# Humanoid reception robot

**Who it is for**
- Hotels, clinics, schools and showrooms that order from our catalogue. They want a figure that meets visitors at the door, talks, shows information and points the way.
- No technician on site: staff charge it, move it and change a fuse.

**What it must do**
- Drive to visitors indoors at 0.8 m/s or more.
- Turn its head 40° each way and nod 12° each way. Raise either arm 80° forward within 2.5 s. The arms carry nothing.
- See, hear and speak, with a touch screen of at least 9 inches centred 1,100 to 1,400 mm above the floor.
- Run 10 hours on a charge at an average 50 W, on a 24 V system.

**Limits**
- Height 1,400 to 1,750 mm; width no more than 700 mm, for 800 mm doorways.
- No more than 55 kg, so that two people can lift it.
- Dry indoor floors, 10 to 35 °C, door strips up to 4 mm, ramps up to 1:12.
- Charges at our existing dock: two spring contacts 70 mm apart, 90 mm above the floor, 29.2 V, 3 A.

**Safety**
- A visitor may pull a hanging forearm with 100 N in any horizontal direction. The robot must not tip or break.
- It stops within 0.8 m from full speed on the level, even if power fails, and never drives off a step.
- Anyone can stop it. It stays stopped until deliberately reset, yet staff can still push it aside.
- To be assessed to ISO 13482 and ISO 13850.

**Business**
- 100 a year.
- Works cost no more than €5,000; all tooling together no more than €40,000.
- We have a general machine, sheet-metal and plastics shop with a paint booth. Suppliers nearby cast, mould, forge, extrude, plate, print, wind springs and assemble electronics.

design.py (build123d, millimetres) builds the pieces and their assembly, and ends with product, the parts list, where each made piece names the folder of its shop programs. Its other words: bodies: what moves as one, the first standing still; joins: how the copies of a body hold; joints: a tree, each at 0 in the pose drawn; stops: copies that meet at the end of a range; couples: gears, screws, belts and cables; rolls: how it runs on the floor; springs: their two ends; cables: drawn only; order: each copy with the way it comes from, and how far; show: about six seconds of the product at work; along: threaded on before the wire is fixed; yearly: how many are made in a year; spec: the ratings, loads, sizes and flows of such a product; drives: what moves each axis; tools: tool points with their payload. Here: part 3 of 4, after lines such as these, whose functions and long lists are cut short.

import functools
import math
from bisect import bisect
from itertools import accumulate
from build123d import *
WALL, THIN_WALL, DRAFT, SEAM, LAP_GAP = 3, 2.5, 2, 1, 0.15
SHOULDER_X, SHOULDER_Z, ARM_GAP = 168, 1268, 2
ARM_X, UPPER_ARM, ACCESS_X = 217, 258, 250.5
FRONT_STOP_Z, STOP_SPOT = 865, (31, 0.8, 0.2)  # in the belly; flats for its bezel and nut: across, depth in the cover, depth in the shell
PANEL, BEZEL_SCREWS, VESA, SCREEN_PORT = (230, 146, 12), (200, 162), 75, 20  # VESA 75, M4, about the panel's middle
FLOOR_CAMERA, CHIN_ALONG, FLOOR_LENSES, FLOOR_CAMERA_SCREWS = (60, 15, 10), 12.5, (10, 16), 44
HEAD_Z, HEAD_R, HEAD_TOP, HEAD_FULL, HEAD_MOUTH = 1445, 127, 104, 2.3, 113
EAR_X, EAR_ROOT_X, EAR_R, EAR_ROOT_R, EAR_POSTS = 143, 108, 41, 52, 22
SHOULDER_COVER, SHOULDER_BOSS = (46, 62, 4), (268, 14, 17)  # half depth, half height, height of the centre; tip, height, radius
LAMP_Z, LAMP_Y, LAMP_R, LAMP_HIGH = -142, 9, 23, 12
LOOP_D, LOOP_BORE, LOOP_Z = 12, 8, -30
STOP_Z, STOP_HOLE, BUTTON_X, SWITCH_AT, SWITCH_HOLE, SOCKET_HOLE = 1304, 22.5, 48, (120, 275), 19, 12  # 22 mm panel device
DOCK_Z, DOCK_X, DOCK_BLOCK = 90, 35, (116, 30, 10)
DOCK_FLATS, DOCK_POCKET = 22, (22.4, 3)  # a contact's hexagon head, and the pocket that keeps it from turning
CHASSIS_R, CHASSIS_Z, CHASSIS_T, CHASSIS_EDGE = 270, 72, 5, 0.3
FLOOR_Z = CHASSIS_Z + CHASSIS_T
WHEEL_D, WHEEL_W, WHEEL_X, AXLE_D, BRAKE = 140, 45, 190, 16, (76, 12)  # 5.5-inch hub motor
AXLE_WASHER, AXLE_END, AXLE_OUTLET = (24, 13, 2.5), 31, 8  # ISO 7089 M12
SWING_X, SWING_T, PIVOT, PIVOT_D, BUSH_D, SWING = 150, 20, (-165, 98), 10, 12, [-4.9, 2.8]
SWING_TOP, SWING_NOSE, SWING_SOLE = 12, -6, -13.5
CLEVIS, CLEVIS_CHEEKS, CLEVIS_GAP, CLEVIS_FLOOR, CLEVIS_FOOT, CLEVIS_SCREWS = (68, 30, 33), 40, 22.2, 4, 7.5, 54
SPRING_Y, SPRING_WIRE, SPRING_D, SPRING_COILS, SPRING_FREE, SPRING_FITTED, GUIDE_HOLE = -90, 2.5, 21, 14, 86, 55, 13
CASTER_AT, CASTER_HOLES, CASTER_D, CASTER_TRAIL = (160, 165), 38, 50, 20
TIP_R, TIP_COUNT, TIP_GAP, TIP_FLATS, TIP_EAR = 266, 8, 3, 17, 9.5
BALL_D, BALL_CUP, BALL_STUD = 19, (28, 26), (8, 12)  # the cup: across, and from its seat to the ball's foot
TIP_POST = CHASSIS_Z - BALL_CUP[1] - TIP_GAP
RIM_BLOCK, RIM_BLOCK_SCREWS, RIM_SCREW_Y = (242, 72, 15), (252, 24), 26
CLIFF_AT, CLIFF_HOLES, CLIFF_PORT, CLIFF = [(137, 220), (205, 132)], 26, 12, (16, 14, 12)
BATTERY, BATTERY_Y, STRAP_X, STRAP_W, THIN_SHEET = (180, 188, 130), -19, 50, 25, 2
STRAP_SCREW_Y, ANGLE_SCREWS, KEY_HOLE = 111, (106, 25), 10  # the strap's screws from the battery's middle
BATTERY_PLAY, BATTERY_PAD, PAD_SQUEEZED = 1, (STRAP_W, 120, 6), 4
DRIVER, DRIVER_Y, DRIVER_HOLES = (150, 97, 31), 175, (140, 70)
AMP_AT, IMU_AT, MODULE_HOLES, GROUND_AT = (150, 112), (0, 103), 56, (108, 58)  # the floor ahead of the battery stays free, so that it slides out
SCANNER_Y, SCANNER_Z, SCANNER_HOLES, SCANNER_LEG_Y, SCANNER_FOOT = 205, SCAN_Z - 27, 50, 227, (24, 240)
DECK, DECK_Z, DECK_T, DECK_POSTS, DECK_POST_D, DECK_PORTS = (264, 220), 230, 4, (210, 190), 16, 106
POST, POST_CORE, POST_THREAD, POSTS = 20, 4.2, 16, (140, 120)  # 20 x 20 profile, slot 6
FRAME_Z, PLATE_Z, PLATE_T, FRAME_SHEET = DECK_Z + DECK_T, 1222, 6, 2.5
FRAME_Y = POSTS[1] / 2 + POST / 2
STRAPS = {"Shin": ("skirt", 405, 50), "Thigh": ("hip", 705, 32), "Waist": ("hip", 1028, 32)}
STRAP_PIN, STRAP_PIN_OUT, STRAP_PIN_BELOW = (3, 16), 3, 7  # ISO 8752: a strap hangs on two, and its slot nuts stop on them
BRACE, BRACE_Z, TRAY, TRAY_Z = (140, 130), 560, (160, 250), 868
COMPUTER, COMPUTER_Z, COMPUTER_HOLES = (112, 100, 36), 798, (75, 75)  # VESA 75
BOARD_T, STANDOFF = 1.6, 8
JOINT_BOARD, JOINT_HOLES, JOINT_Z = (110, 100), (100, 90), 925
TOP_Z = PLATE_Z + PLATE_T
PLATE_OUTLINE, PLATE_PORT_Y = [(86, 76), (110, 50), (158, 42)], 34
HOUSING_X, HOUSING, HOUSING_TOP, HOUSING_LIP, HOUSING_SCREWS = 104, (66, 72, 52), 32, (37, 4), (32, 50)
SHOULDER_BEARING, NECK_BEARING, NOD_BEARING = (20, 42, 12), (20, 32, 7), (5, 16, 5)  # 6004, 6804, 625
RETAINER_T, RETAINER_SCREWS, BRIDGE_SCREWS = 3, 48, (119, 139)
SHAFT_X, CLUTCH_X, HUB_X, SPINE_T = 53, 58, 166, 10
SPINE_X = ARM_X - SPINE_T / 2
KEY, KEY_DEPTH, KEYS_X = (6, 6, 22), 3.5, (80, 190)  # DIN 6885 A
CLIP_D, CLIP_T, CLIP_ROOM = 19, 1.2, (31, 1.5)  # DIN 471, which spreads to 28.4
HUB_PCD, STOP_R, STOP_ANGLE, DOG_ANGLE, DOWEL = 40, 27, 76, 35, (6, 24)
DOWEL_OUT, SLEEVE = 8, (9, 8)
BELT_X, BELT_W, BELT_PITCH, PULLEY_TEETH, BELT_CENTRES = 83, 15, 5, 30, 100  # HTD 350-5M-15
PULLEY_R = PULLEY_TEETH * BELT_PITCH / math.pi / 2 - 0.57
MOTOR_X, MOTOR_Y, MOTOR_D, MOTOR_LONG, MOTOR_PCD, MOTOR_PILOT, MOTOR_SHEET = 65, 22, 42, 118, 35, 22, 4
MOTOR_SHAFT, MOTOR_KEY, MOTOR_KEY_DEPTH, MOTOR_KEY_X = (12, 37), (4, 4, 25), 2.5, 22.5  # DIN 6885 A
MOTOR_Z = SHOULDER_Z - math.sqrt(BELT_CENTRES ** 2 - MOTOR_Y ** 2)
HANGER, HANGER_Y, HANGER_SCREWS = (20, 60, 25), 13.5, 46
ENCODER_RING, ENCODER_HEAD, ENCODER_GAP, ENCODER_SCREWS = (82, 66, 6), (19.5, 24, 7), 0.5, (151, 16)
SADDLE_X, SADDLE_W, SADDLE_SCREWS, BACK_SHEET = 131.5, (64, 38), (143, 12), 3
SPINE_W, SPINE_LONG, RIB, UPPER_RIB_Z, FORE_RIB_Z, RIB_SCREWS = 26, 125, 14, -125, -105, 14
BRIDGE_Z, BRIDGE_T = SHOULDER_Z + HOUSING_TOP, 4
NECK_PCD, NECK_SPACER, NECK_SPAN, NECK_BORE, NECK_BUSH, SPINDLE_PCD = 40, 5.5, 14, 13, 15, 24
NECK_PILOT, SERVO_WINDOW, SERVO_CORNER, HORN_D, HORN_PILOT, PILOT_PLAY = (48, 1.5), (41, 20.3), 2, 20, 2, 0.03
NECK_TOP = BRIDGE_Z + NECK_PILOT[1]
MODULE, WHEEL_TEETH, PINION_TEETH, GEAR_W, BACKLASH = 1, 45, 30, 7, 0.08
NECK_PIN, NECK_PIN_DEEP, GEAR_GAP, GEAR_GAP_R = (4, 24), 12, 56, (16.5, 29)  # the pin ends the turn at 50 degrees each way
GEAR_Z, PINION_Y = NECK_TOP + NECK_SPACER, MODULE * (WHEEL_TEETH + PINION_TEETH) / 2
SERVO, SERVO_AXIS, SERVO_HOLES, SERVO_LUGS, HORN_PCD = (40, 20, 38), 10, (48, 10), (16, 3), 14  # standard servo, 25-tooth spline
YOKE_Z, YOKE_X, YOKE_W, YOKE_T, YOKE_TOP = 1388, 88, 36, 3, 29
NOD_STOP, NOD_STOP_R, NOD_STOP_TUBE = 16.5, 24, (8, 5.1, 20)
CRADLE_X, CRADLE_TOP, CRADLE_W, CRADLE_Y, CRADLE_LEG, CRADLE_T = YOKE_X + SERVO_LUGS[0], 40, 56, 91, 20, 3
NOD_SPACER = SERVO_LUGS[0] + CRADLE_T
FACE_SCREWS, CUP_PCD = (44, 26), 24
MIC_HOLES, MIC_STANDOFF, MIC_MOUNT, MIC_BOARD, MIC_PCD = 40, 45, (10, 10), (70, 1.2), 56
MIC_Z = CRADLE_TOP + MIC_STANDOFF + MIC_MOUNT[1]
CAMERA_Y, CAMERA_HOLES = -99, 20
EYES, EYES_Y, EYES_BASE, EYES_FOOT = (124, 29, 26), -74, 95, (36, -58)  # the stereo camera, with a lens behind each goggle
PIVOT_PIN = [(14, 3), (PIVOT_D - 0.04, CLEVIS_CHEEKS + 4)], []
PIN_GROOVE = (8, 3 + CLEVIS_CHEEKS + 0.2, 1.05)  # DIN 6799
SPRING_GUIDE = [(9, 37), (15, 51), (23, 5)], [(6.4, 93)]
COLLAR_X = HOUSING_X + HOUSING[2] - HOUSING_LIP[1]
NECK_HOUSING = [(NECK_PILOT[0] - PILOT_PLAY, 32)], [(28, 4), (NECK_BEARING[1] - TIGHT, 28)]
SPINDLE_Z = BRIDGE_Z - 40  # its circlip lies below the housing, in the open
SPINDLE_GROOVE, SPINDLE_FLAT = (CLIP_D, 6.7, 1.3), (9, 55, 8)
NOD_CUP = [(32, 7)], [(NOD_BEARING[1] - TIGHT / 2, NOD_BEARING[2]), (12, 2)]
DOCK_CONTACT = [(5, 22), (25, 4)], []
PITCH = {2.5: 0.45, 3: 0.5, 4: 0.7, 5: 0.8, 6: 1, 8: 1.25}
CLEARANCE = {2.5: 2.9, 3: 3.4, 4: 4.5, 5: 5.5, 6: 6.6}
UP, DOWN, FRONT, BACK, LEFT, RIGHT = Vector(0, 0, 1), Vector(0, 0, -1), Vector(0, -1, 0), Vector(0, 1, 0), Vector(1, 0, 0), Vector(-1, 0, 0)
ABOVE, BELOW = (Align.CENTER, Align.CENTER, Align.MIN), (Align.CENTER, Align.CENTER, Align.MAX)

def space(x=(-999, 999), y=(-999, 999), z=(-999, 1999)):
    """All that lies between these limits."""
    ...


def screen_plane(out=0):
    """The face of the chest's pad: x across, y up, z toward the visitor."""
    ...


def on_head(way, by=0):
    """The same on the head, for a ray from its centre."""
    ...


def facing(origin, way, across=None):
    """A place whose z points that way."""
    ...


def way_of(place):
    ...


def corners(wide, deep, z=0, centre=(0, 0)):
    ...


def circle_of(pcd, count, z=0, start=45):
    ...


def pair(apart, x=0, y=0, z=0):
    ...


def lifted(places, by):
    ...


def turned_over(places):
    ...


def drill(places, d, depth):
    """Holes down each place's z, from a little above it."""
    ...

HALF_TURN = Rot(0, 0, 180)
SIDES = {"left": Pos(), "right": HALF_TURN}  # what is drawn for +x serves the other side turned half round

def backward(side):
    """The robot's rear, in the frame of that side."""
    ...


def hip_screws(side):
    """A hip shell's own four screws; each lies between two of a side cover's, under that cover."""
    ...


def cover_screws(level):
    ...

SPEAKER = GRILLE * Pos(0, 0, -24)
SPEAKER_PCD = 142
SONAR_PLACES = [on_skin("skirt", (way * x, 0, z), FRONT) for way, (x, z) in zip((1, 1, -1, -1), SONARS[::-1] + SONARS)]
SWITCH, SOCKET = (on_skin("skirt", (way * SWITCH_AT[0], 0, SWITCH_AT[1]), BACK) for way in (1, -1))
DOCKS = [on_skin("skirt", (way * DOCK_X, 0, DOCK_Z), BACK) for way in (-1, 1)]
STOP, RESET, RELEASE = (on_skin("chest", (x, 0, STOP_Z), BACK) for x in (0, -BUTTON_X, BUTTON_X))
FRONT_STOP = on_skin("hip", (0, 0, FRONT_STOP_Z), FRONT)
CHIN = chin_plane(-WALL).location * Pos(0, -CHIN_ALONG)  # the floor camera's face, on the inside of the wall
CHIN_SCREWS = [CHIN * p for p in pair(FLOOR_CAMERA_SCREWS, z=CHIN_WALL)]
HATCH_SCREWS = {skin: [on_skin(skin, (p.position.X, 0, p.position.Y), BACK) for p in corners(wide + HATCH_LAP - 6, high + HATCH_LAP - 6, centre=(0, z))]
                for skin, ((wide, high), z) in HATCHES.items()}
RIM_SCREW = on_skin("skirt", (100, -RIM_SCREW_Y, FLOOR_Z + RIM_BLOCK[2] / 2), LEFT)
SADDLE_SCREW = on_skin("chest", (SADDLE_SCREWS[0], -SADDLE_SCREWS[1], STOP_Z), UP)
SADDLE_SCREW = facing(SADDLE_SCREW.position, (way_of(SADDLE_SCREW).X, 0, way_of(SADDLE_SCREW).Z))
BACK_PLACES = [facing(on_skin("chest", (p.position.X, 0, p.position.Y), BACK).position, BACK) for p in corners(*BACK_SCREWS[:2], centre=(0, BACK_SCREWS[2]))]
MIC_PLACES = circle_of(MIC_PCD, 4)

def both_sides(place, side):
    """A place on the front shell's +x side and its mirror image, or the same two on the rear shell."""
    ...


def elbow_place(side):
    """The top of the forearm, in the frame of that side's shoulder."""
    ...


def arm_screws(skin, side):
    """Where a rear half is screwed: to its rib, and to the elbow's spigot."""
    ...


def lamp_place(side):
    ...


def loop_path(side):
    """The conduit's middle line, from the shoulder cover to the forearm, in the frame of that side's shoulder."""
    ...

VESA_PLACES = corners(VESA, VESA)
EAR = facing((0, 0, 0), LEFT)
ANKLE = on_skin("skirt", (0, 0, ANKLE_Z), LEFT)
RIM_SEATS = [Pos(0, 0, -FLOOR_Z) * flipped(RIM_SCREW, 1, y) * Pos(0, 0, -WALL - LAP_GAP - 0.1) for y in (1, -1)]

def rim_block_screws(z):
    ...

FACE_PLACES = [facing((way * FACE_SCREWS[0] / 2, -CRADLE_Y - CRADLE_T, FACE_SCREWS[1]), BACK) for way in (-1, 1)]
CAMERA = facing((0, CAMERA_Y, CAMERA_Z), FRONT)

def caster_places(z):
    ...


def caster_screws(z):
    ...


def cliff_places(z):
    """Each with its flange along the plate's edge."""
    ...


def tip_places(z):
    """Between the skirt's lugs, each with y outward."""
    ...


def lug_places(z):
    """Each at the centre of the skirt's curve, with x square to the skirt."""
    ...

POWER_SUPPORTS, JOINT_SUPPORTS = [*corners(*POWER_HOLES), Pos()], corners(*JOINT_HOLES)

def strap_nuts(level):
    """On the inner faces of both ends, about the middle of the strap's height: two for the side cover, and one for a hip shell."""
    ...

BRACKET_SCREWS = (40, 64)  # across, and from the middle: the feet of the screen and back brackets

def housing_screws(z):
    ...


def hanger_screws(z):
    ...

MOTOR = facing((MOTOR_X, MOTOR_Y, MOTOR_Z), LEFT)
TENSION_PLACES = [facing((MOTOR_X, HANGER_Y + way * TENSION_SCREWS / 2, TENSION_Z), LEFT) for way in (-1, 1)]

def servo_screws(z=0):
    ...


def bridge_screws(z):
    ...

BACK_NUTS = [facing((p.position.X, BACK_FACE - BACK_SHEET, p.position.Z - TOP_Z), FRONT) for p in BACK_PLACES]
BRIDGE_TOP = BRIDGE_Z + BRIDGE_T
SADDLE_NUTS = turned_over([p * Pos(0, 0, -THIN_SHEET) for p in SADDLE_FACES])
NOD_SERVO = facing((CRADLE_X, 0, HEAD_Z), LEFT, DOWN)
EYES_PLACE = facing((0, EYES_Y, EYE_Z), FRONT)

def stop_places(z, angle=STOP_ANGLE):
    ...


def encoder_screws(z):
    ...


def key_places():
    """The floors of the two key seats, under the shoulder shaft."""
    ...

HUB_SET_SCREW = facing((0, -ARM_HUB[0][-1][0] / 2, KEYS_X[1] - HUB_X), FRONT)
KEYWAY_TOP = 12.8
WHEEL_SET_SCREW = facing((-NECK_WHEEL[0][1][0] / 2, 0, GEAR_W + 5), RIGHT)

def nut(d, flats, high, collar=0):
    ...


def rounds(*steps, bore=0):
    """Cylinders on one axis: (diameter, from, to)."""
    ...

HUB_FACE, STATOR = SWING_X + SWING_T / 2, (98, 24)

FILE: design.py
def make_hub_motor_axle():
    """From the swing arm's outer face: stator, shoulder, 16 shank with its flat, M12 end, cable outlet."""
    with BuildPart() as axle:
        add(rounds((STATOR[0], WHEEL_X - HUB_FACE - STATOR[1] / 2, WHEEL_X - HUB_FACE + STATOR[1] / 2), (22, 0, 47), (AXLE_D - 0.02, -SWING_T + 0.5, 0), (12, -AXLE_END, -SWING_T + 0.5), (9, -AXLE_END - AXLE_OUTLET, -AXLE_END)))
        add(space(y=(AXLE_D / 2 - 1, 20), z=(-SWING_T, -2)), mode=Mode.SUBTRACT)
    return axle.part


def make_hub_motor_wheel():
    middle = WHEEL_X - HUB_FACE
    with BuildPart() as wheel:
        with Locations((0, 0, middle)):
            Cylinder(WHEEL_D / 2, WHEEL_W)
        fillet(wheel.edges().filter_by(GeomType.CIRCLE), 10)
        for way in (-1, 1):
            with Locations((0, 0, middle + way * WHEEL_W / 2)):
                Cylinder(52, 4, mode=Mode.SUBTRACT)
        add(rounds((BRAKE[0], middle, middle + WHEEL_W / 2 + BRAKE[1])))  # the cap over the brake
        with Locations((0, 0, middle)):
            Cylinder(STATOR[0] / 2 + 0.5, STATOR[1] + 0.1, mode=Mode.SUBTRACT)
        drill([Rot(180, 0, 0)], 22.06, 47.05)
    return wheel.part


CASTER_AXLE = facing((0, CASTER_TRAIL, CASTER_D / 2 - CHASSIS_Z), LEFT)


def make_caster_plate():
    with BuildPart() as plate:
        with BuildSketch():
            RectangleRounded(CASTER_HOLES + 13, CASTER_HOLES + 13, 5)
        extrude(amount=-2.5)
        add(rounds((36, -10, -2.5), (10, -16, -10), (16, -18, -16)))
        drill(corners(CASTER_HOLES, CASTER_HOLES), CLEARANCE[5], 3)
    return plate.part


def make_caster_fork():
    axle = CASTER_AXLE.position
    with BuildPart() as fork:
        with BuildSketch(Plane.YZ) as cheek:
            Polygon((-17, -10.05), (-17, -20), (axle.Y - 6, axle.Z - 7), (axle.Y + 8, axle.Z - 7), (axle.Y + 4, -10.05), align=None)
            fillet(cheek.vertices().group_by(Axis.Y)[0], 5)
        extrude(amount=13.5, both=True)
        add(space((-10.5, 10.5), z=(-99, -15.95)), mode=Mode.SUBTRACT)
        drill([Pos(0, 0, -10)], 10.06, 7)
        add(CASTER_AXLE * rounds((6, -13, 13)))
    return fork.part


def make_caster_wheel():
    with BuildPart() as wheel:
        Cylinder(CASTER_D / 2, 20)
        fillet(wheel.edges().filter_by(GeomType.CIRCLE), 4)
        Cylinder(3.03, 20, mode=Mode.SUBTRACT)
    return wheel.part


BALL = Pos(0, 0, BALL_D / 2 - BALL_CUP[1])


def make_ball_caster_cup():
    """About its seat: stud, hexagon, and the cup that closes under the ball's middle."""
    with BuildPart() as cup:
        add(rounds((BALL_STUD[0], 0, BALL_STUD[1]), (BALL_CUP[0], -14, -5)))
        with BuildSketch():
            RegularPolygon(TIP_FLATS / 2, 6, major_radius=False)
        extrude(amount=-5)
        with Locations((0, 0, -14)):
            Cone(BALL_D / 2 + 1, BALL_CUP[0] / 2, 6, align=BELOW)
        with Locations(BALL):
            Sphere(BALL_D / 2 + 0.03, mode=Mode.SUBTRACT)
    return cup.part


def make_ball_caster_ball():
    with BuildPart() as ball:
        Sphere(BALL_D / 2)
    return ball.part


def cased(size, corner=3, flange=None, holes=(), d=3.4):
    """A unit in a box, on a flange of (length, width, thickness) with its screw holes."""
    with BuildPart() as unit:
        with BuildSketch():
            RectangleRounded(*size[:2], corner)
        extrude(amount=size[2])
        if flange:
            with BuildSketch():
                RectangleRounded(*flange[:2], 3)
            extrude(amount=flange[2])
            drill([p * Pos(0, 0, flange[2]) for p in holes], d, flange[2])
    return unit.part


def make_battery():
    with BuildPart() as battery:
        add(cased(BATTERY, 6))
        fillet(battery.edges().group_by(Axis.Z)[-1], 4)
    return battery.part


def make_laser_scanner():
    with BuildPart() as scanner:
        add(cased((39, 39, 20), 6, (SCANNER_HOLES + 9, 14, 3), pair(SCANNER_HOLES)))
        add(rounds((35, 20, 34)))
    return scanner.part


def make_cliff_sensor():
    with BuildPart() as sensor:
        add(cased(CLIFF, 2, (CLIFF_HOLES + 9, 12, 2), pair(CLIFF_HOLES)))
        add(rounds((CLIFF_PORT - 2, -CHASSIS_T, 0)))
    return sensor.part


def make_computer():
    with BuildPart() as computer:
        add(cased(COMPUTER, 6))
        with Locations((0, 0, COMPUTER[2])), GridLocations(9, 0, 11, 1):
            Box(5, COMPUTER[1], 8, mode=Mode.SUBTRACT)
        drill(turned_over(corners(*COMPUTER_HOLES)), 4, 8)
    return computer.part


def make_touch_panel():
    with BuildPart() as panel:
        add(cased(PANEL))
        drill(turned_over(VESA_PLACES), 4, 7)
    return panel.part


def make_speaker():
    with BuildPart() as speaker:
        with BuildSketch():
            Circle(67)
            with Locations(*circle_of(SPEAKER_PCD, 4)):
                Circle(7)
        extrude(amount=-2)
        with Locations((0, 0, -2)):
            Cone(28, 58, 24, align=BELOW)
        add(rounds((64, -44, -26)))
        Cone(14, 54, 20, align=BELOW, mode=Mode.SUBTRACT)
        drill(circle_of(SPEAKER_PCD, 4), CLEARANCE[3], 2)
    return speaker.part


def make_push_button():
    return rounds((22, 0, 2), (15, 2, 3), (SWITCH_HOLE, -26, 0))


def make_stop_button():
    with BuildPart() as button:
        add(rounds((29, 0, 6), (20, 6, 14), (40, 14, 24), (22, -42, 0)))
        fillet(button.edges().group_by(Axis.Z)[-1], 6)
    return button.part


def make_gearmotor():
    with BuildPart() as motor:
        add(rounds((MOTOR_D, -52, 0), (MOTOR_D - 2, 14 - MOTOR_LONG, -52), (34, -MOTOR_LONG, 14 - MOTOR_LONG), (MOTOR_PILOT, 0, 2)))
        drill([Pos(0, 0, 2)], MOTOR_SHAFT[0] + 0.06, 22.05)
        drill(circle_of(MOTOR_PCD, 4), 4, 9)
    return motor.part


MOTOR_KEY_SEAT = facing((0, MOTOR_KEY_DEPTH - MOTOR_SHAFT[0] / 2, MOTOR_KEY_X), FRONT, UP)
MOTOR_KEY_TOP = MOTOR_SHAFT[0] / 2 - MOTOR_KEY_DEPTH + MOTOR_KEY[1]


def make_gearmotor_shaft():
    with BuildPart() as shaft:
        add(rounds((MOTOR_SHAFT[0], -20, MOTOR_SHAFT[1])))
        with BuildSketch(MOTOR_KEY_SEAT):
            SlotOverall(MOTOR_KEY[2], MOTOR_KEY[0])
        extrude(amount=MOTOR_KEY[1], mode=Mode.SUBTRACT)
    return shaft.part


def pulley(bore, flanges=(-1, 1)):
    """HTD 5M; about the middle of the belt."""
    half = BELT_W / 2 + 0.5
    with BuildPart() as wheel:
        with BuildSketch():
            Circle(PULLEY_R)
            with PolarLocations(PULLEY_R - 0.6, PULLEY_TEETH):
                Circle(1.6, mode=Mode.SUBTRACT)
        extrude(amount=half, both=True)
        with Locations(*((0, 0, way * (half + 0.5)) for way in flanges)):
            Cylinder(26, 1)
        Cylinder(bore / 2, 99, mode=Mode.SUBTRACT)
    return wheel.part


PULLEY_SET_SCREW = facing((0, -14, 13), FRONT)


def make_motor_pulley():
    """Flanged on the hub's side only, so that it slides into the belt. The key carries the torque; the set screw only keeps its place."""
    with BuildPart() as wheel:
        add(pulley(MOTOR_SHAFT[0], [1]))
        add(rounds((28, 9, 17), bore=MOTOR_SHAFT[0]))
        add(space((-MOTOR_KEY[0] / 2, MOTOR_KEY[0] / 2), (-MOTOR_KEY_TOP - 0.3, 0)), mode=Mode.SUBTRACT)
        drill([PULLEY_SET_SCREW], 4, 7)
    return wheel.part


def make_clutch_hub():
    """Flange, friction linings, disc spring and adjusting nut on a keyed hub."""
    inner, outer = CLUTCH_X - BELT_X, HOUSING_X - BELT_X
    with BuildPart() as hub:
        add(rounds((30, inner, 9), (46, -11, -9), (46, 9, 14), (26, 14, outer), (44, -14, -11)))
        add(Pos(0, 0, inner + 2) * nut(30, 38, 9))
        Cylinder(10, 99, mode=Mode.SUBTRACT)
        add(space((-KEY[0] / 2, KEY[0] / 2), (-KEYWAY_TOP, 0)), mode=Mode.SUBTRACT)
    return hub.part


def make_ground_lug():
    with BuildPart() as lug:
        with BuildSketch():
            Circle(4)
            with Locations((0, -8)):
                Rectangle(4, 12)
            Circle(2.15, mode=Mode.SUBTRACT)
        extrude(amount=0.8)
    return lug.part


def make_belt():
    with BuildPart() as belt:
        with BuildSketch():
            with Locations((BELT_CENTRES / 2, 0)):
                SlotCenterToCenter(BELT_CENTRES, 2 * PULLEY_R + 3.4)
                SlotCenterToCenter(BELT_CENTRES, 2 * PULLEY_R + 0.04, mode=Mode.SUBTRACT)
        extrude(amount=BELT_W / 2, both=True)
    return belt.part


def make_encoder_head():
    """Reads the face of the ring on the arm's hub; about the top of the shoulder housing."""
    long, wide, high = ENCODER_HEAD
    with BuildPart() as head:
        add(space((HUB_X - ENCODER_GAP - long, HUB_X - ENCODER_GAP), (-wide / 2, wide / 2), (0, high)))
        drill(encoder_screws(high), CLEARANCE[3], high)
    return head.part


def make_servo():
    """About the face of its horn."""
    long, wide, high = SERVO
    with BuildPart() as servo:
        with Locations((long / 2 - SERVO_AXIS, 0, -4.5)):
            Box(long, wide, high, align=BELOW)
        fillet(servo.edges().filter_by(Axis.Z), SERVO_CORNER)
        with Locations((long / 2 - SERVO_AXIS, 0, -SERVO_LUGS[0])):
            Box(SERVO_HOLES[0] + 7, wide, SERVO_LUGS[1], align=ABOVE)
        drill(servo_screws(SERVO_LUGS[1] - SERVO_LUGS[0]), CLEARANCE[3], SERVO_LUGS[1])
        drill([Pos(0, 0, -4.5)], 6.06, 7.55)
    return servo.part


def make_servo_horn():
    with BuildPart() as horn:
        add(rounds((HORN_D - PILOT_PLAY, -3.5, 0), (6, -12, -3.5)))
        drill(circle_of(HORN_PCD, 4), 3, 3.5)
    return horn.part


def make_camera():
    with BuildPart() as camera:
        add(Rot(180, 0, 0) * cased((12, 12, 5), 1, (CAMERA_HOLES + 6, 18, BOARD_T), pair(CAMERA_HOLES), 2.4))
        add(rounds((8, 0, 14)))
    return camera.part


def make_stereo_camera():
    with BuildPart() as camera:
        add(cased(EYES, 14))
        drill(pair(EYES_BASE, z=EYES[2]), 10, 1)
        drill(turned_over(pair(EYES_BASE)), 4, 6)
    return camera.part

def make_floor_camera():
    """About its face; the lens and the emitter stand in the wall."""
    with BuildPart() as camera:
        add(Rot(180, 0, 0) * cased(FLOOR_CAMERA, 2))
        with Locations(*pair(FLOOR_LENSES[1])):
            Cylinder(FLOOR_LENSES[0] / 2, WALL, align=ABOVE)
        drill(pair(FLOOR_CAMERA_SCREWS), 3, 6)
    return camera.part


def make_microphone_array():
    """The microphones lie under the board, and each hears through a hole in it."""
    d, thick = MIC_BOARD
    with BuildPart() as array:
        Cylinder(d / 2, thick, align=ABOVE)
        with Locations(*MIC_PLACES):
            Box(4, 3, 1, align=BELOW)
        drill(lifted(MIC_PLACES, thick), 1, thick)
        drill(pair(MIC_HOLES, z=thick), 3.2, thick)
    return array.part


def make_rubber_mount():
    d, high = MIC_MOUNT
    with BuildPart() as mount:
        add(rounds((d, 0, high), (3, -6, 0)))
        drill([Pos(0, 0, high)], 3, 4.5)
    return mount.part


def arm_loop(side):
    path = loop_path(side)
    with BuildPart() as loop:
        with BuildSketch(Plane(path @ 0, z_dir=path % 0)) as section:
            Circle(LOOP_D / 2)
            Circle(LOOP_BORE / 2, mode=Mode.SUBTRACT)
        sweep(section.sketch, path)
    return loop.part


# ---------------------------------------------------------------- the build, step by step: where each copy sits, what it moves with, how it gets there

PLACES, BODIES, JOINS, STEPS = {}, {"base": []}, [], [[]]


def copies(piece, places, body="base"):
    """Names the next copies of a piece."""
    places = places if isinstance(places, list) else [places]
    names = [f"{piece}-{len(PLACES.get(piece, [])) + k + 1}" for k in range(len(places))]
    PLACES.setdefault(piece, []).extend(places)
    BODIES.setdefault(body, []).extend(names)
    return names


def step(names, way, travel, **more):
    STEPS[-1].append({"put": names, "from": [round(c, 4) for c in way], "travel": travel, **more})
    return names


def put(piece, places, way=None, travel=60, body="base"):
    """Brings copies in from that way, or each along its own z."""
    places = places if isinstance(places, list) else [places]
    names, ways = copies(piece, places, body), {}
    for name, place in zip(names, places):
        ways.setdefault(tuple(round(c, 4) for c in (way or way_of(place))), []).append(name)
    for own, some in ways.items():
        step(some, own, travel)
    return names


def screws(name, places, body="base"):
    return put(name, places, travel=float(name.rpartition("x")[2]) + 4, body=body)


def join(names, others, how):
    """Each to its own, or each to every one."""
    pairs = zip(names, others) if len(names) == len(others) else [(a, b) for a in names for b in others]
    JOINS.extend([a, b, how] for a, b in pairs)


def aside():
    """Starts a group that is built on the bench."""
    STEPS.append([])


def fit(group, way, travel, **more):
    steps = STEPS.pop()
    STEPS[-1].append({"group": group, "steps": steps})
    step(["@" + group], way, travel, **more)


def bearing(kind, place, way, travel, housing, inner_body):
    outer = copies(f"{kind} bearing outer ring", place, housing[1])
    inner = copies(f"{kind} bearing inner ring", place, inner_body)
    step(outer + inner, way, travel)
    join(outer, housing[0], "press")
    return inner


def board(piece, place, supports):
    put("Standoff M3x8", [place * p for p in supports], travel=10)
    put(piece, place * Pos(0, 0, STANDOFF), travel=30)
    screws("ISO7380 M3x6", [place * p for p in lifted(supports, STANDOFF + BOARD_T)])


def on_posts(places):
    """Screws through a sheet into the slot nuts behind it."""
    screws("ISO4762 M5x8", lifted(places, FRAME_SHEET))


# The chassis
FLOOR = Pos(0, 0, FLOOR_Z)
put("Chassis plate", FLOOR)
CASTERS = dict(zip(("front right", "rear right", "front left", "rear left"), caster_places(CHASSIS_Z)))
for name, place in CASTERS.items():
    step(copies("Caster plate", place) + copies("Caster fork", place, name + " fork") + copies("Caster wheel", place * CASTER_AXLE, name + " caster"), DOWN, 30)
screws("ISO4762 M5x8", turned_over(caster_screws(CHASSIS_Z - 2.5)))
TIP_CUPS = tip_places(CHASSIS_Z - TIP_POST)
put("Ball caster post", tip_places(CHASSIS_Z), DOWN, 20)
screws("ISO10642 M5x16", tip_places(FLOOR_Z))
for k, place in enumerate(TIP_CUPS, 1):
    step(copies("Ball caster cup", place) + copies("Ball caster ball", place * BALL, f"anti-tip ball {k}"), DOWN, 20)
put("Cliff sensor", cliff_places(FLOOR_Z))
screws("ISO4762 M3x6", [p * q for p in cliff_places(FLOOR_Z + 2) for q in pair(CLIFF_HOLES)])
for side, turn in SIDES.items():
    aside()
    block = put("Rim block", turn * FLOOR)
    join(put("Insert M4", [turn * FLOOR * p for p in RIM_SEATS], travel=15), block, "press")
    fit(side + " rim block", UP, 30)
    screws("ISO4762 M5x20", [turn * p for p in rim_block_screws(FLOOR_Z + RIM_BLOCK[2])])

# The sprung drive wheels
WAYS = {"left": LEFT, "right": RIGHT}
for side, out in WAYS.items():
    body, x = side + " swing arm", out.X * SWING_X
    pivot, axle = facing((x, *PIVOT), LEFT), facing((out.X * HUB_FACE, 0, WHEEL_D / 2), out)
    put("Pivot clevis", Pos(x, PIVOT[0], FLOOR_Z))
    screws("ISO4762 M6x12", pair(CLEVIS_SCREWS, x, PIVOT[0], FLOOR_Z + CLEVIS_FOOT))
    aside()
    arm = put("Swing arm", pivot, body=body)
    join(put("Pivot bush", [pivot * turn * Pos(0, 0, SWING_T / 2) for turn in (Pos(), Rot(180, 0, 0))], body=body), arm, "press")
    step(copies("Hub motor axle", axle, body) + copies("Hub motor wheel", axle, side + " wheel"), out, 60)
    put("Axle washer", seat := axle * Pos(0, 0, -SWING_T) * Rot(180, 0, 0), body=body)
    put("Axle nut", seat * Pos(0, 0, AXLE_WASHER[2]), body=body)
    put("ISO4026 M6x12", Pos(x, 0, WHEEL_D / 2 + AXLE_D / 2 - 1 + 12), travel=30, body=body)
    fit(body, UP, 140)
    pin = facing((x + out.X * (CLEVIS_CHEEKS / 2 + PIVOT_PIN[0][0][1]), *PIVOT), -out)
    put("Pivot pin", pin, out)
    put("Pin clip", pin * Pos(0, 0, PIN_GROOVE[1]) * Rot(0, 0, -90), UP, 20)
    put("Wheel spring", Pos(x, SPRING_Y, PIVOT[1] + SWING_TOP))
    put("Spring guide", Pos(x, SPRING_Y, FLOOR_Z), travel=100)
    screws("ISO4762 M6x100", Pos(x, SPRING_Y, FLOOR_Z + SPRING_GUIDE[1][0][1]))

# The battery's guides and the bought electronics
put("Battery angle", [side * FLOOR for side in SIDES.values()])
screws("ISO4762 M5x8", corners(*(2 * v for v in ANGLE_SCREWS), FLOOR_Z + THIN_SHEET))
put("Ground lug", Pos(*GROUND_AT, FLOOR_Z))
screws("ISO4762 M4x8", Pos(*GROUND_AT, FLOOR_Z + 0.8))
put("Wheel driver", Pos(0, DRIVER_Y, FLOOR_Z))
screws("ISO4762 M4x8", corners(*DRIVER_HOLES, FLOOR_Z + 3, (0, DRIVER_Y)))
put("Scanner bracket", FLOOR)
screws("ISO4762 M4x8", pair(SCANNER_FOOT[0], y=SCANNER_FOOT[1], z=FLOOR_Z + THIN_SHEET))
put("Laser scanner", SCANNER := Pos(0, SCANNER_Y, SCANNER_Z))
screws("ISO4762 M3x6", [SCANNER * p for p in pair(SCANNER_HOLES, z=3)])
for piece, spot in (("Amplifier", AMP_AT), ("Inertial sensor", IMU_AT)):
    put(piece, Pos(*spot, FLOOR_Z))
    screws("ISO4762 M3x8", pair(MODULE_HOLES, *spot, FLOOR_Z + 2))

# Deck and frame
put("Deck post", corners(*DECK_POSTS, FLOOR_Z), travel=160)
screws("ISO4762 M6x16", turned_over(corners(*DECK_POSTS, CHASSIS_Z)))
aside()
deck = put("Deck", Pos(0, 0, FRAME_Z))
join(put("Cable bush", pair(2 * DECK_PORTS, z=FRAME_Z)), deck, "press")
board("Power board", Pos(0, 0, FRAME_Z), POWER_SUPPORTS)
posts = put("Frame post", corners(*POSTS, FRAME_Z))
screws("ISO4762 M5x16", turned_over(corners(*POSTS, DECK_Z)))
fit("deck and posts", UP, 60)
screws("ISO4762 M6x16", corners(*DECK_POSTS, FRAME_Z))
TRAY_PLACE = facing((0, -FRAME_Y, TRAY_Z), BACK)
BRACES = [side * facing((POSTS[0] / 2 + POST / 2, 0, BRACE_Z), LEFT) for side in SIDES.values()]
brace_nuts = [[brace * p for p in corners(POSTS[1], BRACE[1] - 24)] for brace in BRACES]
shell_nuts = {z: [facing((p.position.X, math.copysign(FRAME_Y, p.position.Y), z), (0, p.position.Y, 0)) for p in corners(*POSTS)] for _, z, _ in STRAPS.values()}
tray_nuts = turned_over([TRAY_PLACE * p for p in corners(POSTS[0], TRAY[1] - 70)])
slot_nuts = [p for some in (*brace_nuts, *shell_nuts.values(), tray_nuts) for p in some]
for height in sorted({round(p.position.Z) for p in slot_nuts}):
    if height in shell_nuts:
        join(put("Strap pin", [p * Pos(0, -STRAP_PIN_BELOW, STRAP_PIN_OUT - STRAP_PIN[1]) for p in shell_nuts[height]], travel=20), posts, "press")
    put("Slot nut", [p for p in slot_nuts if round(p.position.Z) == height], UP, PLATE_Z + 10 - height)
for brace, nuts in zip(BRACES, brace_nuts):
    put("Side brace", brace)
    on_posts(nuts)
for level, (_, z, _) in STRAPS.items():
    for side, turn in SIDES.items():
        aside()
        strap = put(level + " strap", place := turn * Pos(0, 0, z))
        join(put("Clinch nut M4", [place * p for p in strap_nuts(level)], travel=10), strap, "press")
        fit(strap[0].lower(), -backward(side), 80)
        on_posts([p for p in shell_nuts[z] if way_of(p).dot(backward(side)) < 0])
aside()
tray = put("Board tray", TRAY_PLACE)
COMPUTER_PLACE, JOINT_PLACE = (TRAY_PLACE * Pos(0, z - TRAY_Z) for z in (COMPUTER_Z, JOINT_Z))
join(put("Clinch nut M3", turned_over([JOINT_PLACE * p for p in corners(*JOINT_HOLES, -FRAME_SHEET)]), travel=10), tray, "press")
put("Motion computer", COMPUTER_PLACE)
screws("ISO4762 M4x8", turned_over([COMPUTER_PLACE * p for p in corners(*COMPUTER_HOLES, -FRAME_SHEET)]))
board("Joint board", JOINT_PLACE, JOINT_SUPPORTS)
fit("board tray", FRONT, 80)
on_posts(tray_nuts)

# The shoulder plate with both gearmotors
aside()
plate = put("Shoulder plate", Pos(0, 0, TOP_Z))
join(put("Cable bush", [Pos(0, way * PLATE_PORT_Y, TOP_Z) for way in (-1, 1)]), plate, "press")
for turn in SIDES.values():
    put("Motor hanger", turn * Pos(MOTOR_X - HANGER[0] / 2, HANGER_Y, PLATE_Z), DOWN)
    screws("ISO4762 M5x16", [turn * p for p in hanger_screws(TOP_Z)])
for side, turn in SIDES.items():
    motor, body = turn * MOTOR, side + " motor"
    aside()
    put("Motor bracket", motor)
    step(copies("Shoulder gearmotor", motor) + copies("Gearmotor shaft", motor, body), -WAYS[side], 45)
    screws("ISO4762 M4x12", [motor * p for p in circle_of(MOTOR_PCD, 4, MOTOR_SHEET)])
    put("Motor key", motor * MOTOR_KEY_SEAT, travel=15, body=body)
    fit(body, DOWN, 80)
    put("Washer M6", [turn * p for p in lifted(TENSION_PLACES, MOTOR_SHEET)], travel=15)
    screws("ISO4762 M6x20", [turn * p for p in lifted(TENSION_PLACES, MOTOR_SHEET + 1.6)])
fit("shoulder plate", UP, 100)
screws("ISO4762 M5x20", corners(*POSTS, TOP_Z))

# The shoulders
for side, turn in SIDES.items():
    body, out = side + " arm", WAYS[side]
    on_axis = lambda x: turn * facing((x, 0, SHOULDER_Z), LEFT)
    aside()
    housing = put("Shoulder housing", on_axis(HOUSING_X))
    pins = put("Dowel", [on_axis(HOUSING_X) * p for p in stop_places(HOUSING[2] + DOWEL_OUT - DOWEL[1])])
    join(pins, housing, "press")
    join(put("Stop sleeve", [on_axis(HOUSING_X) * p for p in stop_places(HOUSING[2])]), pins, "press")
    rings = bearing("Shoulder", on_axis(COLLAR_X - SHOULDER_BEARING[2]), -out, 60, (housing, "base"), body)
    put("Shoulder spacer", on_axis(HOUSING_X + SHOULDER_BEARING[2]), -out, body=body)
    rings += bearing("Shoulder", on_axis(HOUSING_X), -out, 30, (housing, "base"), body)
    put("Bearing retainer", retainer := on_axis(HOUSING_X - RETAINER_T) * Rot(180, 0, 0))
    screws("ISO7380 M4x10", [retainer * p for p in corners(RETAINER_SCREWS, RETAINER_SCREWS)])
    join(rings, put("Shoulder shaft", on_axis(SHAFT_X), travel=120, body=body), "press")
    put("Key", [on_axis(SHAFT_X) * p for p in key_places()], travel=15, body=body)
    step(copies("Clutch hub", on_axis(BELT_X), body) + copies("Clutch pulley", on_axis(BELT_X), body), -out, 60)
    put("Circlip", on_axis(CLUTCH_X - CLIP_T), -out, 10, body)
    aside()
    hub = put("Arm hub", on_axis(HUB_X), body=body)
    join(put("Dowel", on_axis(HUB_X) * stop_places(-DOWEL_OUT, DOG_ANGLE)[side == "right"], -out, 20, body), hub, "press")
    join(put("Encoder ring", on_axis(HUB_X), -out, 20, body), hub, "glue")
    fit(side + " hub", out, 60)
    put("Circlip", on_axis(SPINE_X - CLIP_ROOM[1]), out, 15, body)
    screws("ISO4026 M5x12", on_axis(HUB_X) * HUB_SET_SCREW * Pos(0, 0, -1.5), body)
    fit(side + " shoulder", UP, 90)
    screws("ISO4762 M5x12", turned_over([turn * p for p in housing_screws(PLATE_Z)]))
    belt = turn * facing((BELT_X, 0, SHOULDER_Z), LEFT, (0, MOTOR_Y, MOTOR_Z - SHOULDER_Z))
    STEPS[-1].append({"put": copies("Belt", belt), "in_place": "threaded"})
    put("Motor pulley", wheel := turn * MOTOR * Pos(0, 0, BELT_X - MOTOR_X), body=side + " motor")
    screws("ISO4026 M4x6", wheel * PULLEY_SET_SCREW * Pos(0, 0, -0.5), side + " motor")
    put("Encoder head", turn * Pos(0, 0, BRIDGE_Z))
    screws("ISO4762 M3x12", [turn * p for p in encoder_screws(BRIDGE_Z + ENCODER_HEAD[2])])

# The neck
TURN_SERVO = Pos(0, PINION_Y, GEAR_Z)
PINION = TURN_SERVO * Rot(0, 0, 180 / PINION_TEETH - 90)
aside()
housing = put("Neck housing", Pos(0, 0, NECK_TOP - NECK_HOUSING[0][0][1]))
join(put("Neck stop pin", Pos(0, -NECK_PCD / 2, NECK_TOP - NECK_PIN_DEEP)), housing, "press")
rings = bearing("Neck", Pos(0, 0, NECK_TOP - 2 * NECK_BEARING[2] - NECK_SPAN), UP, 40, (housing, "base"), "neck")
put("Neck sleeve", Pos(0, 0, NECK_TOP - NECK_BEARING[2] - NECK_SPAN), body="neck")
rings += bearing("Neck", Pos(0, 0, NECK_TOP - NECK_BEARING[2]), UP, 20, (housing, "base"), "neck")
put("Neck bridge", Pos(0, 0, BRIDGE_TOP))
screws("ISO7380 M3x10", circle_of(NECK_PCD, 4, BRIDGE_TOP))
put("Neck spacer", Pos(0, 0, NECK_TOP), body="neck")
aside()  # the gear goes onto the spindle first, its set screw over the flat
spindle = put("Neck spindle", Pos(0, 0, SPINDLE_Z), body="neck")
join(put("Neck gear", gear := Pos(0, 0, GEAR_Z) * Rot(0, 0, 90), DOWN, 70, "neck"), spindle, "press")
screws("ISO4026 M4x6", gear * WHEEL_SET_SCREW * Pos(0, 0, -1), "neck")
fit("spindle and gear", UP, 70)
join(rings, spindle, "press")
put("Neck spacer", Pos(0, 0, SPINDLE_Z + sum(SPINDLE_GROOVE[1:])), DOWN, 20, "neck")
put("Circlip", Pos(0, 0, SPINDLE_Z + SPINDLE_GROOVE[1] + 0.1), DOWN, 10, "neck")
join(put("Neck bush", Pos(0, 0, SPINDLE_Z) * Rot(180, 0, 0), travel=15, body="neck"), spindle, "press")
put("Servo spacer", [TURN_SERVO * p for p in servo_screws(SERVO_LUGS[1] - SERVO_LUGS[0])], DOWN)
step(copies("Servo", TURN_SERVO) + copies("Servo horn", PINION, "neck pinion"), DOWN, 50)
screws("ISO4762 M3x12", turned_over([TURN_SERVO * p for p in servo_screws(-SERVO_LUGS[0])]))
put("Neck pinion", PINION * Pos(0, 0, -HORN_PILOT), body="neck pinion")
screws("ISO7380 M3x10", [PINION * p for p in circle_of(HORN_PCD, 4, GEAR_W)], "neck pinion")
fit("neck", UP, 60)
for side, turn in SIDES.items():
    screws("ISO4762 M4x12", [turn * p for p in bridge_screws(BRIDGE_TOP)[2:]])
    aside()
    saddle = put("Chest saddle", place := turn * Pos(0, 0, BRIDGE_TOP))
    join(put("Clinch nut M3", [place * p for p in SADDLE_NUTS], travel=10), saddle, "press")
    fit(side + " saddle", UP, 30)
    screws("ISO4762 M4x14", [place * p for p in bridge_screws(THIN_SHEET)[:2]])
aside()
bracket = put("Back bracket", Pos(0, 0, TOP_Z))
join(put("Clinch nut M4", [Pos(0, 0, TOP_Z) * p for p in BACK_NUTS], travel=10), bracket, "press")
fit("back bracket", BACK, 60)
screws("ISO4762 M5x10", pair(BRACKET_SCREWS[0], y=BRACKET_SCREWS[1], z=TOP_Z + BACK_SHEET))

# The battery slides in from the front, under its straps
aside()
put("Battery", FLOOR * Pos(0, BATTERY_Y))
for place in pair(2 * STRAP_X, y=BATTERY_Y, z=FLOOR_Z):
    aside()
    strap = put("Battery strap", place)
    join(put("Battery pad", place * Pos(0, 0, BATTERY[2] + PAD_SQUEEZED - BATTERY_PAD[2]), DOWN, 150), strap, "glue")
    fit(strap[0].lower(), UP, 150)
fit("battery", FRONT, 260)
screws("ISO4762 M5x8", corners(2 * STRAP_X, 2 * STRAP_SCREW_Y, FLOOR_Z + THIN_SHEET, (0, BATTERY_Y)))


# The skirt
def lugs_into(shell, places):
    for place in places:
        join(put("Skirt lug", place, -Plane(place).x_dir, 40), shell, "glue")


def close_hatch(piece, skin):
    put(piece, Pos(), BACK)
    screws("ISO10642 M4x12", lifted(HATCH_SCREWS[skin], LAP_GAP + WALL))


def panel_device(piece, place, nut_name, outside, inside):
    """Bezel and nut bear on the curved shell with their rims."""
    put(piece, place * Pos(0, 0, outside))
    put(nut_name, place * Pos(0, 0, -WALL - inside) * Rot(180, 0, 0), travel=45)


aside()
shell = put("Skirt front", Pos())
lugs_into(shell, lug_places(FLOOR_Z)[:3])
join(put("Speaker ring", SPEAKER, -way_of(SPEAKER)), shell, "glue")
put("Speaker", SPEAKER, -way_of(SPEAKER))
screws("TAPPING 2.9x9.5", turned_over([SPEAKER * p for p in circle_of(SPEAKER_PCD, 4, -2)]))
join(put("Ultrasonic sensor", SONAR_PLACES, travel=30), shell, "press")
fit("front skirt", FRONT, 300)
screws("ISO10642 M4x12", both_sides(RIM_SCREW, "front"))
aside()
shell = put("Skirt rear", Pos())
lugs_into(shell, lug_places(FLOOR_Z)[3:])
join(put("Rivet nut", HATCH_SCREWS["skirt"], travel=20), shell, "crimp")
put("Dock block", Pos(), BACK)
for place in DOCKS:
    put("Dock contact", place * Pos(0, 0, DOCK_BLOCK[2] - DOCK_POCKET[1] - DOCK_CONTACT[0][0][1]))
    put("Lock nut M5", place * Pos(0, 0, -WALL - 0.04) * Rot(180, 0, 0), travel=20)
panel_device("Power switch", SWITCH, "Switch nut", 0.02, 0.56)
panel_device("Charge socket", SOCKET, "Socket nut", 0.01, 0.23)
fit("rear skirt", BACK, 300)
screws("ISO10642 M4x12", both_sides(RIM_SCREW, "rear"))
close_hatch("Fuse hatch", "skirt")

# Hips and side covers
WAIST_STRAP = Pos(0, 0, STRAPS["Waist"][1])
aside()
shell = put("Hip front", Pos())
join(put("Hip hanger", WAIST_STRAP, BACK, 120), shell, "glue")
for piece in ("Belly cover", "Left chest rest", "Right chest rest"):
    join(put(piece, Pos(), FRONT, 90), shell, "glue")
panel_device("Stop button", FRONT_STOP, "Stop button nut", LAP_GAP + WALL - STOP_SPOT[1], -STOP_SPOT[2])
fit("front hip", FRONT, 150)
screws("ISO10642 M4x12", hip_screws("front"))
aside()
shell = put("Hip rear", Pos())
join(put("Hip hanger", WAIST_STRAP * HALF_TURN, FRONT, 120), shell, "glue")
join(put("Rivet nut", HATCH_SCREWS["hip"], travel=20), shell, "crimp")
fit("rear hip", BACK, 150)
screws("ISO10642 M4x12", hip_screws("rear"))
close_hatch("Hatch", "hip")
for side, turn in SIDES.items():
    for level in STRAPS:
        put(level + " cover", turn, WAYS[side], 100)
        screws("ISO10642 M4x12", [turn * p for p in cover_screws(level)])
    join(put("Ankle cap", turn * ANKLE), [f"Shin cover-{len(PLACES['Shin cover'])}"], "glue")

# Chest and screen
PAD, HEAD = screen_plane().location, Pos(0, 0, HEAD_Z)
aside()
chest = put("Chest front", Pos())
join(put("Neck collar", HEAD), chest, "glue")
put("Floor camera", CHIN, -way_of(CHIN), 30)
screws("ISO10642 M3x8", CHIN_SCREWS)
put("Screen bracket", Pos(0, 0, TOP_Z), BACK, 140)
put("Touch panel", PAD)
screws("ISO4762 M4x10", turned_over([PAD * p for p in lifted(VESA_PLACES, -WALL - THIN_SHEET)]))
put("Screen bezel", PAD)
screws("TAPPING 2.9x13", turned_over([PAD * p for p in corners(*BEZEL_SCREWS, -WALL)]))
fit("chest and screen", FRONT, 160)
screws("ISO4762 M5x8", pair(BRACKET_SCREWS[0], y=-BRACKET_SCREWS[1], z=TOP_Z + THIN_SHEET))
screws("ISO10642 M3x8", both_sides(SADDLE_SCREW, "front"))
aside()
chest = put("Chest rear", Pos())
join(put("Neck collar", HEAD * HALF_TURN), chest, "glue")
panel_device("Stop button", STOP, "Stop button nut", 0.23, 0.28)
for piece, place in (("Reset button", RESET), ("Brake release button", RELEASE)):
    panel_device(piece, place, "Switch nut", 0.15, 0.33)
fit("back", BACK, 150)
screws("ISO7380 M4x10", lifted(BACK_PLACES, 0.18))
screws("ISO10642 M3x8", both_sides(SADDLE_SCREW, "rear"))

# The arms
for side, turn in SIDES.items():
    body, name, out = side + " arm", side.capitalize(), WAYS[side]
    shoulder = turn * Pos(0, 0, SHOULDER_Z)
    fore, elbow = shoulder * elbow_place(side), Pos(out.X * ARM_X, 0, SHOULDER_Z - UPPER_ARM)
    aside()
    put("Arm spine", facing((out.X * ARM_X, 0, SHOULDER_Z), LEFT), body=body)
    aside()
    joint = put("Elbow", elbow, body=body)
    seats = [[p * Pos(0, 0, -THIN_WALL - LAP_GAP - 0.3) for p in (frame * q for q in arm_screws(skin, side))] for skin, frame in (("upper", shoulder), ("fore", fore))]
    join(put("Insert M3", [seats[0][1], seats[1][1]], travel=15, body=body), joint, "press")
    fit(side + " elbow", -way_of(fore), 170)
    ribs = []
    for piece, frame, x, z, seat in (("Upper arm rib", shoulder, ARM_X, UPPER_RIB_Z, seats[0][0]), ("Forearm rib", fore, 0, FORE_RIB_Z, seats[1][0])):
        ribs += put(piece, frame, out, body=body)
        screws("ISO4762 M4x20", [frame * facing((x + SPINE_T / 2 + RIB, way * RIB_SCREWS / 2, z), LEFT) for way in (-1, 1)], body)
        join(put("Insert M3", seat, travel=15, body=body), ribs[-1:], "press")
    for piece, frame, rib, skin in ((name + " upper arm", shoulder, ribs[0], "upper"), (name + " forearm", fore, ribs[1], "fore")):
        way = Plane(frame).y_dir * out.X
        join(put(piece + " front", frame, -way, 90, body), [rib, *joint], "glue")
        shell = put(piece + " rear", frame, way, 90, body)
        screws("ISO10642 M3x8", [frame * p for p in arm_screws(skin, side)], body)
    boss = put(name + " lamp boss", fore * lamp_place(side), body=body)
    join(boss, shell, "glue")
    join(put("Forearm lamp", fore * lamp_place(side) * Pos(0, 0, LAMP_HIGH), body=body), boss, "glue")
    fit(body, out, 60)
    put("ISO4762 M5x20", [shoulder * facing((SPINE_X + SPINE_T, 0, 0), LEFT) * p for p in circle_of(HUB_PCD, 4)], travel=70, body=body)
    cover = put("Shoulder cover", shoulder, out, body=body)
    put("ISO4762 M3x8", shoulder * facing((SPINE_X + SPINE_T + 3, 0, SHOULDER_BOSS[1]), LEFT), body=body)
    STEPS[-1].append({"put": (loop := copies(name + " arm loop", shoulder, body)), "in_place": "threaded"})
    join(loop, shell + cover, "glue")

# The head
yoke = put("Neck yoke", Pos(0, 0, YOKE_Z), body="neck")
join(put("Neck bush", Pos(0, 0, YOKE_Z + YOKE_T), travel=15, body="neck"), yoke, "press")
screws("ISO4762 M3x10", circle_of(SPINDLE_PCD, 4, YOKE_Z + YOKE_T), "neck")
HORN, CUP = (facing((way.X * (CRADLE_X + CRADLE_T), 0, HEAD_Z), way) for way in (LEFT, RIGHT))
step(copies("Servo", NOD_SERVO, "neck") + copies("Servo horn", NOD_SERVO, "head"), LEFT, 50)
screws("ISO4762 M3x6", [NOD_SERVO * p for p in servo_screws(SERVO_LUGS[1] - SERVO_LUGS[0])], "neck")
aside()
cradle = put("Head cradle", HEAD, body="head")
join(put("Neck bush", HEAD * Pos(0, 0, CRADLE_TOP), travel=15, body="head"), cradle, "press")
screws("ISO4762 M5x30", stop := CUP * Pos(0, NOD_STOP_R), "head")
put("Nod stop", stop := stop * Pos(0, 0, -CRADLE_T) * Rot(180, 0, 0), travel=30, body="head")
put("Lock nut M5", stop * Pos(0, 0, NOD_STOP_TUBE[2]), travel=15, body="head")
put("Eye bracket", HEAD, DOWN, 80, "head")
screws("ISO4762 M3x6", turned_over([HEAD * p for p in pair(EYES_FOOT[0], y=EYES_FOOT[1], z=CRADLE_TOP - CRADLE_T - THIN_SHEET)]), "head")
put("Stereo camera", HEAD * EYES_PLACE, travel=40, body="head")
screws("ISO7380 M4x6", turned_over([HEAD * EYES_PLACE * p for p in pair(EYES_BASE, z=-THIN_SHEET)]), "head")
fit("cradle", UP, 80)
screws("ISO7380 M3x6", [HORN * p for p in circle_of(HORN_PCD, 4)], "head")
put("Nod spacer", CUP * Pos(0, 0, -NOD_SPACER), body="neck")
aside()
bearing("Nod", CUP, LEFT, 15, (put("Nod bearing cup", CUP, body="head"), "head"), "neck")
fit("nod bearing", RIGHT, 30)
screws("ISO4762 M3x10", [CUP * p for p in circle_of(CUP_PCD, 4, NOD_CUP[0][0][1])], "head")
screws("ISO4762 M5x35", CUP * Pos(0, 0, NOD_BEARING[2]), "neck")
put("Lock nut M5", facing((YOKE_T - YOKE_X, 0, HEAD_Z), LEFT), travel=20, body="neck")
MIC = HEAD * Pos(0, 0, MIC_Z)
put("Standoff M3x45", [HEAD * p for p in pair(MIC_HOLES, z=CRADLE_TOP)], body="head")
put("Rubber mount", [MIC * p for p in pair(MIC_HOLES, z=-MIC_MOUNT[1])], travel=15, body="head")
array = put("Microphone array", MIC, body="head")
screws("ISO7380 M3x5", [MIC * p for p in pair(MIC_HOLES, z=MIC_BOARD[1])], "head")
join(put("Microphone seal", [MIC * p for p in lifted(MIC_PLACES, MIC_BOARD[1])], travel=15, body="head"), array, "glue")
put("Standoff M3x30", HEAD * facing((0, CRADLE_Y + CRADLE_T, 0), BACK), body="head")
aside()
face = put("Head front", HEAD, body="head")
join(put("Crown front", HEAD, body="head"), face, "glue")
for piece, place in (("Goggle lens", HEAD), ("Face lug", HEAD), ("Camera holder", HEAD * CAMERA)):
    join(put(piece, place, BACK, 130, "head"), face, "glue")
join(put("Insert M3", [HEAD * p for p in FACE_PLACES], body="head"), ["Face lug-1"], "press")
put("Camera", HEAD * CAMERA, BACK, body="head")
screws("TAPPING 2.2x6.5", turned_over([HEAD * CAMERA * p for p in pair(CAMERA_HOLES, z=-BOARD_T)]), "head")
fit("face", (FRONT + UP).normalized(), 150, path=[[0, -35, 35], [0, -120, 0]])
put("ISO4762 M3x8", [HEAD * p for p in lifted(FACE_PLACES, CRADLE_T)], travel=35, body="head")
aside()
shell = put("Head rear", HEAD, body="head")
join(put("Crown rear", HEAD, body="head"), shell, "glue")
fit("back of the head", (BACK + UP).normalized(), 150)
screws("ISO10642 M3x8", HEAD * on_head(BACK), "head")
for turn in SIDES.values():
    put("Ear cap", HEAD * turn * EAR, body="head")
    put("ISO4762 M3x6", [HEAD * turn * EAR * p for p in pair(2 * EAR_POSTS, z=CRADLE_X + CRADLE_T + 3)], body="head")


# ---------------------------------------------------------------- what each piece is

def thread(d, start, end, male=False, pitch=None):
    return {"male": male, "d": d, "pitch": pitch or PITCH[d], "from": list(start), "to": list(end)}


def threads(places, d, depth):
    return [thread(d, p.position, (p * Pos(0, 0, -depth)).position) for p in places]


def axial(d, start, end, male=False, pitch=None):
    return [thread(d, (0, 0, start), (0, 0, end), male, pitch)]


def unit(name, grams, finish, material="steel", **more):
    return {"bought": name, "grams": grams, "finish": finish, "material": material, **more}


WHITE, GREY, NYLON, BLACK = "#f2f0f0 paint", "#a6a5a8 paint", "#e6e3dc plastic", "black plastic"

MADE = [
    ("ABS", WHITE, "Skirt front, Skirt rear, Hip front, Hip rear, Hatch, Fuse hatch, Belly cover, Chest front, Chest rear, Head front, Head rear, Left upper arm front, Left upper arm rear, "
                   "Right upper arm front, Right upper arm rear, Left forearm front, Left forearm rear, Right forearm front, Right forearm rear"),
    ("ABS", GREY, "Shin cover, Thigh cover, Waist cover"),
    ("PC", "#141216 plastic", "Goggle lens"),
    ("PA12", WHITE, "Crown front, Crown rear, Ear cap, Ankle cap, Left chest rest, Right chest rest, Neck collar, Elbow"),
    ("PA12", GREY, "Shoulder cover, Left lamp boss, Right lamp boss"),
    ("PA12", "black paint", "Screen bezel, Dock block"),
    ("PA12", NYLON, "Skirt lug, Rim block, Hip hanger, Speaker ring, Upper arm rib, Forearm rib, Face lug, Camera holder"),
    ("aluminium 6061-T6", "aluminium", "Shoulder plate, Motor hanger, Neck bridge, Arm spine, Deck post, Swing arm, Pivot clevis, Shoulder housing, Arm hub, Neck housing, Neck spindle, "
                                       "Neck gear, Neck spacer, Neck sleeve, Shoulder spacer, Nod bearing cup, Ball caster post"),
    ("aluminium 6063-T6", "aluminium", "Frame post"),
    ("aluminium 5052-H32", "aluminium", "Neck yoke, Head cradle, Eye bracket"),
    ("steel DC01", "zinc steel", "Battery strap, Battery angle, Shin strap, Thigh strap, Waist strap, Side brace, Board tray, Bearing retainer, Screen bracket, Back bracket, "
                                 "Scanner bracket, Chest saddle"),
    ("mild steel S235", "zinc steel", "Chassis plate, Deck, Motor bracket"),
    ("steel C45", "blackened steel", "Shoulder shaft, Pivot pin"),
    ("free-cutting steel 11SMnPb30", "zinc steel", "Spring guide"),
    ("spring steel", "blackened steel", "Wheel spring"),
    ("brass C360", "brass", "Neck pinion"),
    ("brass C360", "nickel", "Dock contact"),
    ("FR4", "green plastic", "Power board, Joint board"),
]
HUB_MOTOR, CASTER = "brushless hub motor 5.5 inch 24 V 150 W with encoder and spring-applied brake 2 N m, 24 V 6 W", "swivel caster 50 mm, plate 51 x 51"
GEARMOTOR, CLUTCH = "DC planetary gear motor 42 mm 24 V 25 W 100:1, 7.5 N m at 22 rpm, keyed 12 mm shaft, with encoder", "friction torque limiter 8 N m, bore 20, with HTD 5M pulley 30 teeth"
BALL_CASTER = "heavy-duty ball transfer unit, 19 mm steel ball, M8 x 12 stud, 500 N"
BUS_SERVO = "bus servo 12 V, 6 N m and 4 A at stall, 250:1, with torque limit and horn"
BOUGHT = {
    "Hub motor axle": unit(HUB_MOTOR, 1300, "steel", threads=axial(12, -SWING_T + 0.5, -AXLE_END, True, 1.75)),
    "Hub motor wheel": unit(HUB_MOTOR, 1400, "black rubber", "aluminium"),
    "Caster plate": unit(CASTER, 90, "zinc steel"),
    "Caster fork": unit(CASTER, 85, "zinc steel"),
    "Caster wheel": unit(CASTER, 45, "dark grey plastic", "PA6"),
    "Ball caster cup": unit(BALL_CASTER, 55, "blackened steel", threads=axial(BALL_STUD[0], 0, BALL_STUD[1], True)),
    "Ball caster ball": unit(BALL_CASTER, 28, "blackened steel"),
    "Battery": unit("LiFePO4 battery pack 25.6 V 25 Ah with 40 A protection board, which reads its thermistor", 6100, "#2c5aa0 plastic", "ABS"),
    "Wheel driver": unit("two-channel hub motor driver 24 V 15 A, CAN", 420, "black paint", "aluminium"),
    "Amplifier": unit("audio amplifier module 12 V 15 W", 70, "black paint", "aluminium"),
    "Inertial sensor": unit("six-axis inertial sensor 5 V, USB", 40, "#c0281e paint", "aluminium"),
    "Laser scanner": unit("laser scanner 905 nm 12 m 5 V 1 W", 50, BLACK, "ABS"),
    "Cliff sensor": unit("infrared time-of-flight floor sensor 5 V, switching output", 8, BLACK, "ABS"),
    "Motion computer": unit("fanless computer 12 V 12 W, VESA 75", 620, "dark grey paint", "aluminium", threads=threads(turned_over(corners(*COMPUTER_HOLES)), 4, 8)),
    "Touch panel": unit("10.1 inch touch panel computer 12 V 10 W, VESA 75", 680, "#8fb4d8 plastic", "glass", threads=threads(turned_over(VESA_PLACES), 4, 7)),
    "Speaker": unit("loudspeaker 130 mm 4 ohm 15 W", 480, "black paint"),
    "Ultrasonic sensor": unit("ultrasonic range sensor 40 kHz 5 V, push-in", 15, BLACK, "TPE"),
    "Power switch": unit("latching push switch 19 mm 24 V 5 A", 25, "chrome", "brass", threads=axial(19, 0, -14, True, 1)),
    **{name: unit("momentary push button 19 mm 24 V 5 A", 25, "chrome", "brass", threads=axial(19, 0, -14, True, 1)) for name in ("Reset button", "Brake release button")},
    "Switch nut": unit("panel nut M19x1", 4, "nickel", "brass", threads=axial(19, 0, 3, pitch=1)),
    "Charge socket": unit("DC socket 5.5 x 2.5, 12 mm panel mount, 10 A", 12, "nickel", "brass", threads=axial(12, 0, -12, True, 1)),
    "Socket nut": unit("panel nut M12x1", 1.4, "nickel", "brass", threads=axial(12, 0, 3, pitch=1)),
    "Stop button": unit("emergency stop button 22 mm, latching, 24 V 6 A", 60, "#c0281e plastic", "PC", threads=axial(22, 0, -16, True, 1)),
    "Stop button nut": unit("panel nut M22x1", 4, BLACK, "PA6", threads=axial(22, 0, 5, pitch=1)),
    "Shoulder gearmotor": unit(GEARMOTOR, 680, "steel", threads=threads(circle_of(MOTOR_PCD, 4), 4, 9)),
    "Gearmotor shaft": unit(GEARMOTOR, 50, "steel"),
    "Motor pulley": unit("HTD 5M pulley 30 teeth, one flange, bore 12 with keyway", 90, "aluminium", "aluminium", threads=threads([PULLEY_SET_SCREW], 4, 6.2)),
    "Clutch hub": unit(CLUTCH, 260, "blackened steel"),
    "Clutch pulley": unit(CLUTCH, 50, "aluminium", "aluminium"),
    "Belt": unit("toothed belt HTD 350-5M-15", 20, "black rubber", "rubber"),
    "Encoder ring": unit("absolute magnetic code ring 66 x 82 x 6", 70, "blackened steel"),
    "Encoder head": unit("absolute encoder read head 5 V, analogue output", 10, "#e0a020 plastic", "ABS"),
    "Servo": unit(BUS_SERVO, 68, BLACK, "aluminium"),
    "Servo horn": unit(BUS_SERVO, 4, "aluminium", "aluminium", threads=threads(circle_of(HORN_PCD, 4), 3, 3.5)),
    "Camera": unit("USB camera module 2 megapixel 5 V, with 1.25 mm socket", 8, BLACK, "ABS"),
    "Stereo camera": unit("infrared stereo depth camera, base 95 mm, USB-C 5 V 3 W", 115, "dark grey paint", "aluminium", threads=threads(turned_over(pair(EYES_BASE)), 4, 6)),
    "Floor camera": unit("time-of-flight depth camera 70 x 60 degrees, 0.2 to 2.5 m, 30 Hz, USB 5 V 2 W", 18, "dark grey paint", "aluminium", threads=threads(pair(FLOOR_CAMERA_SCREWS), 3, 6)),
    "Microphone array": unit("four-microphone array 5 V, USB, bottom ports, with 1.25 mm socket", 20, "green plastic", "FR4"),
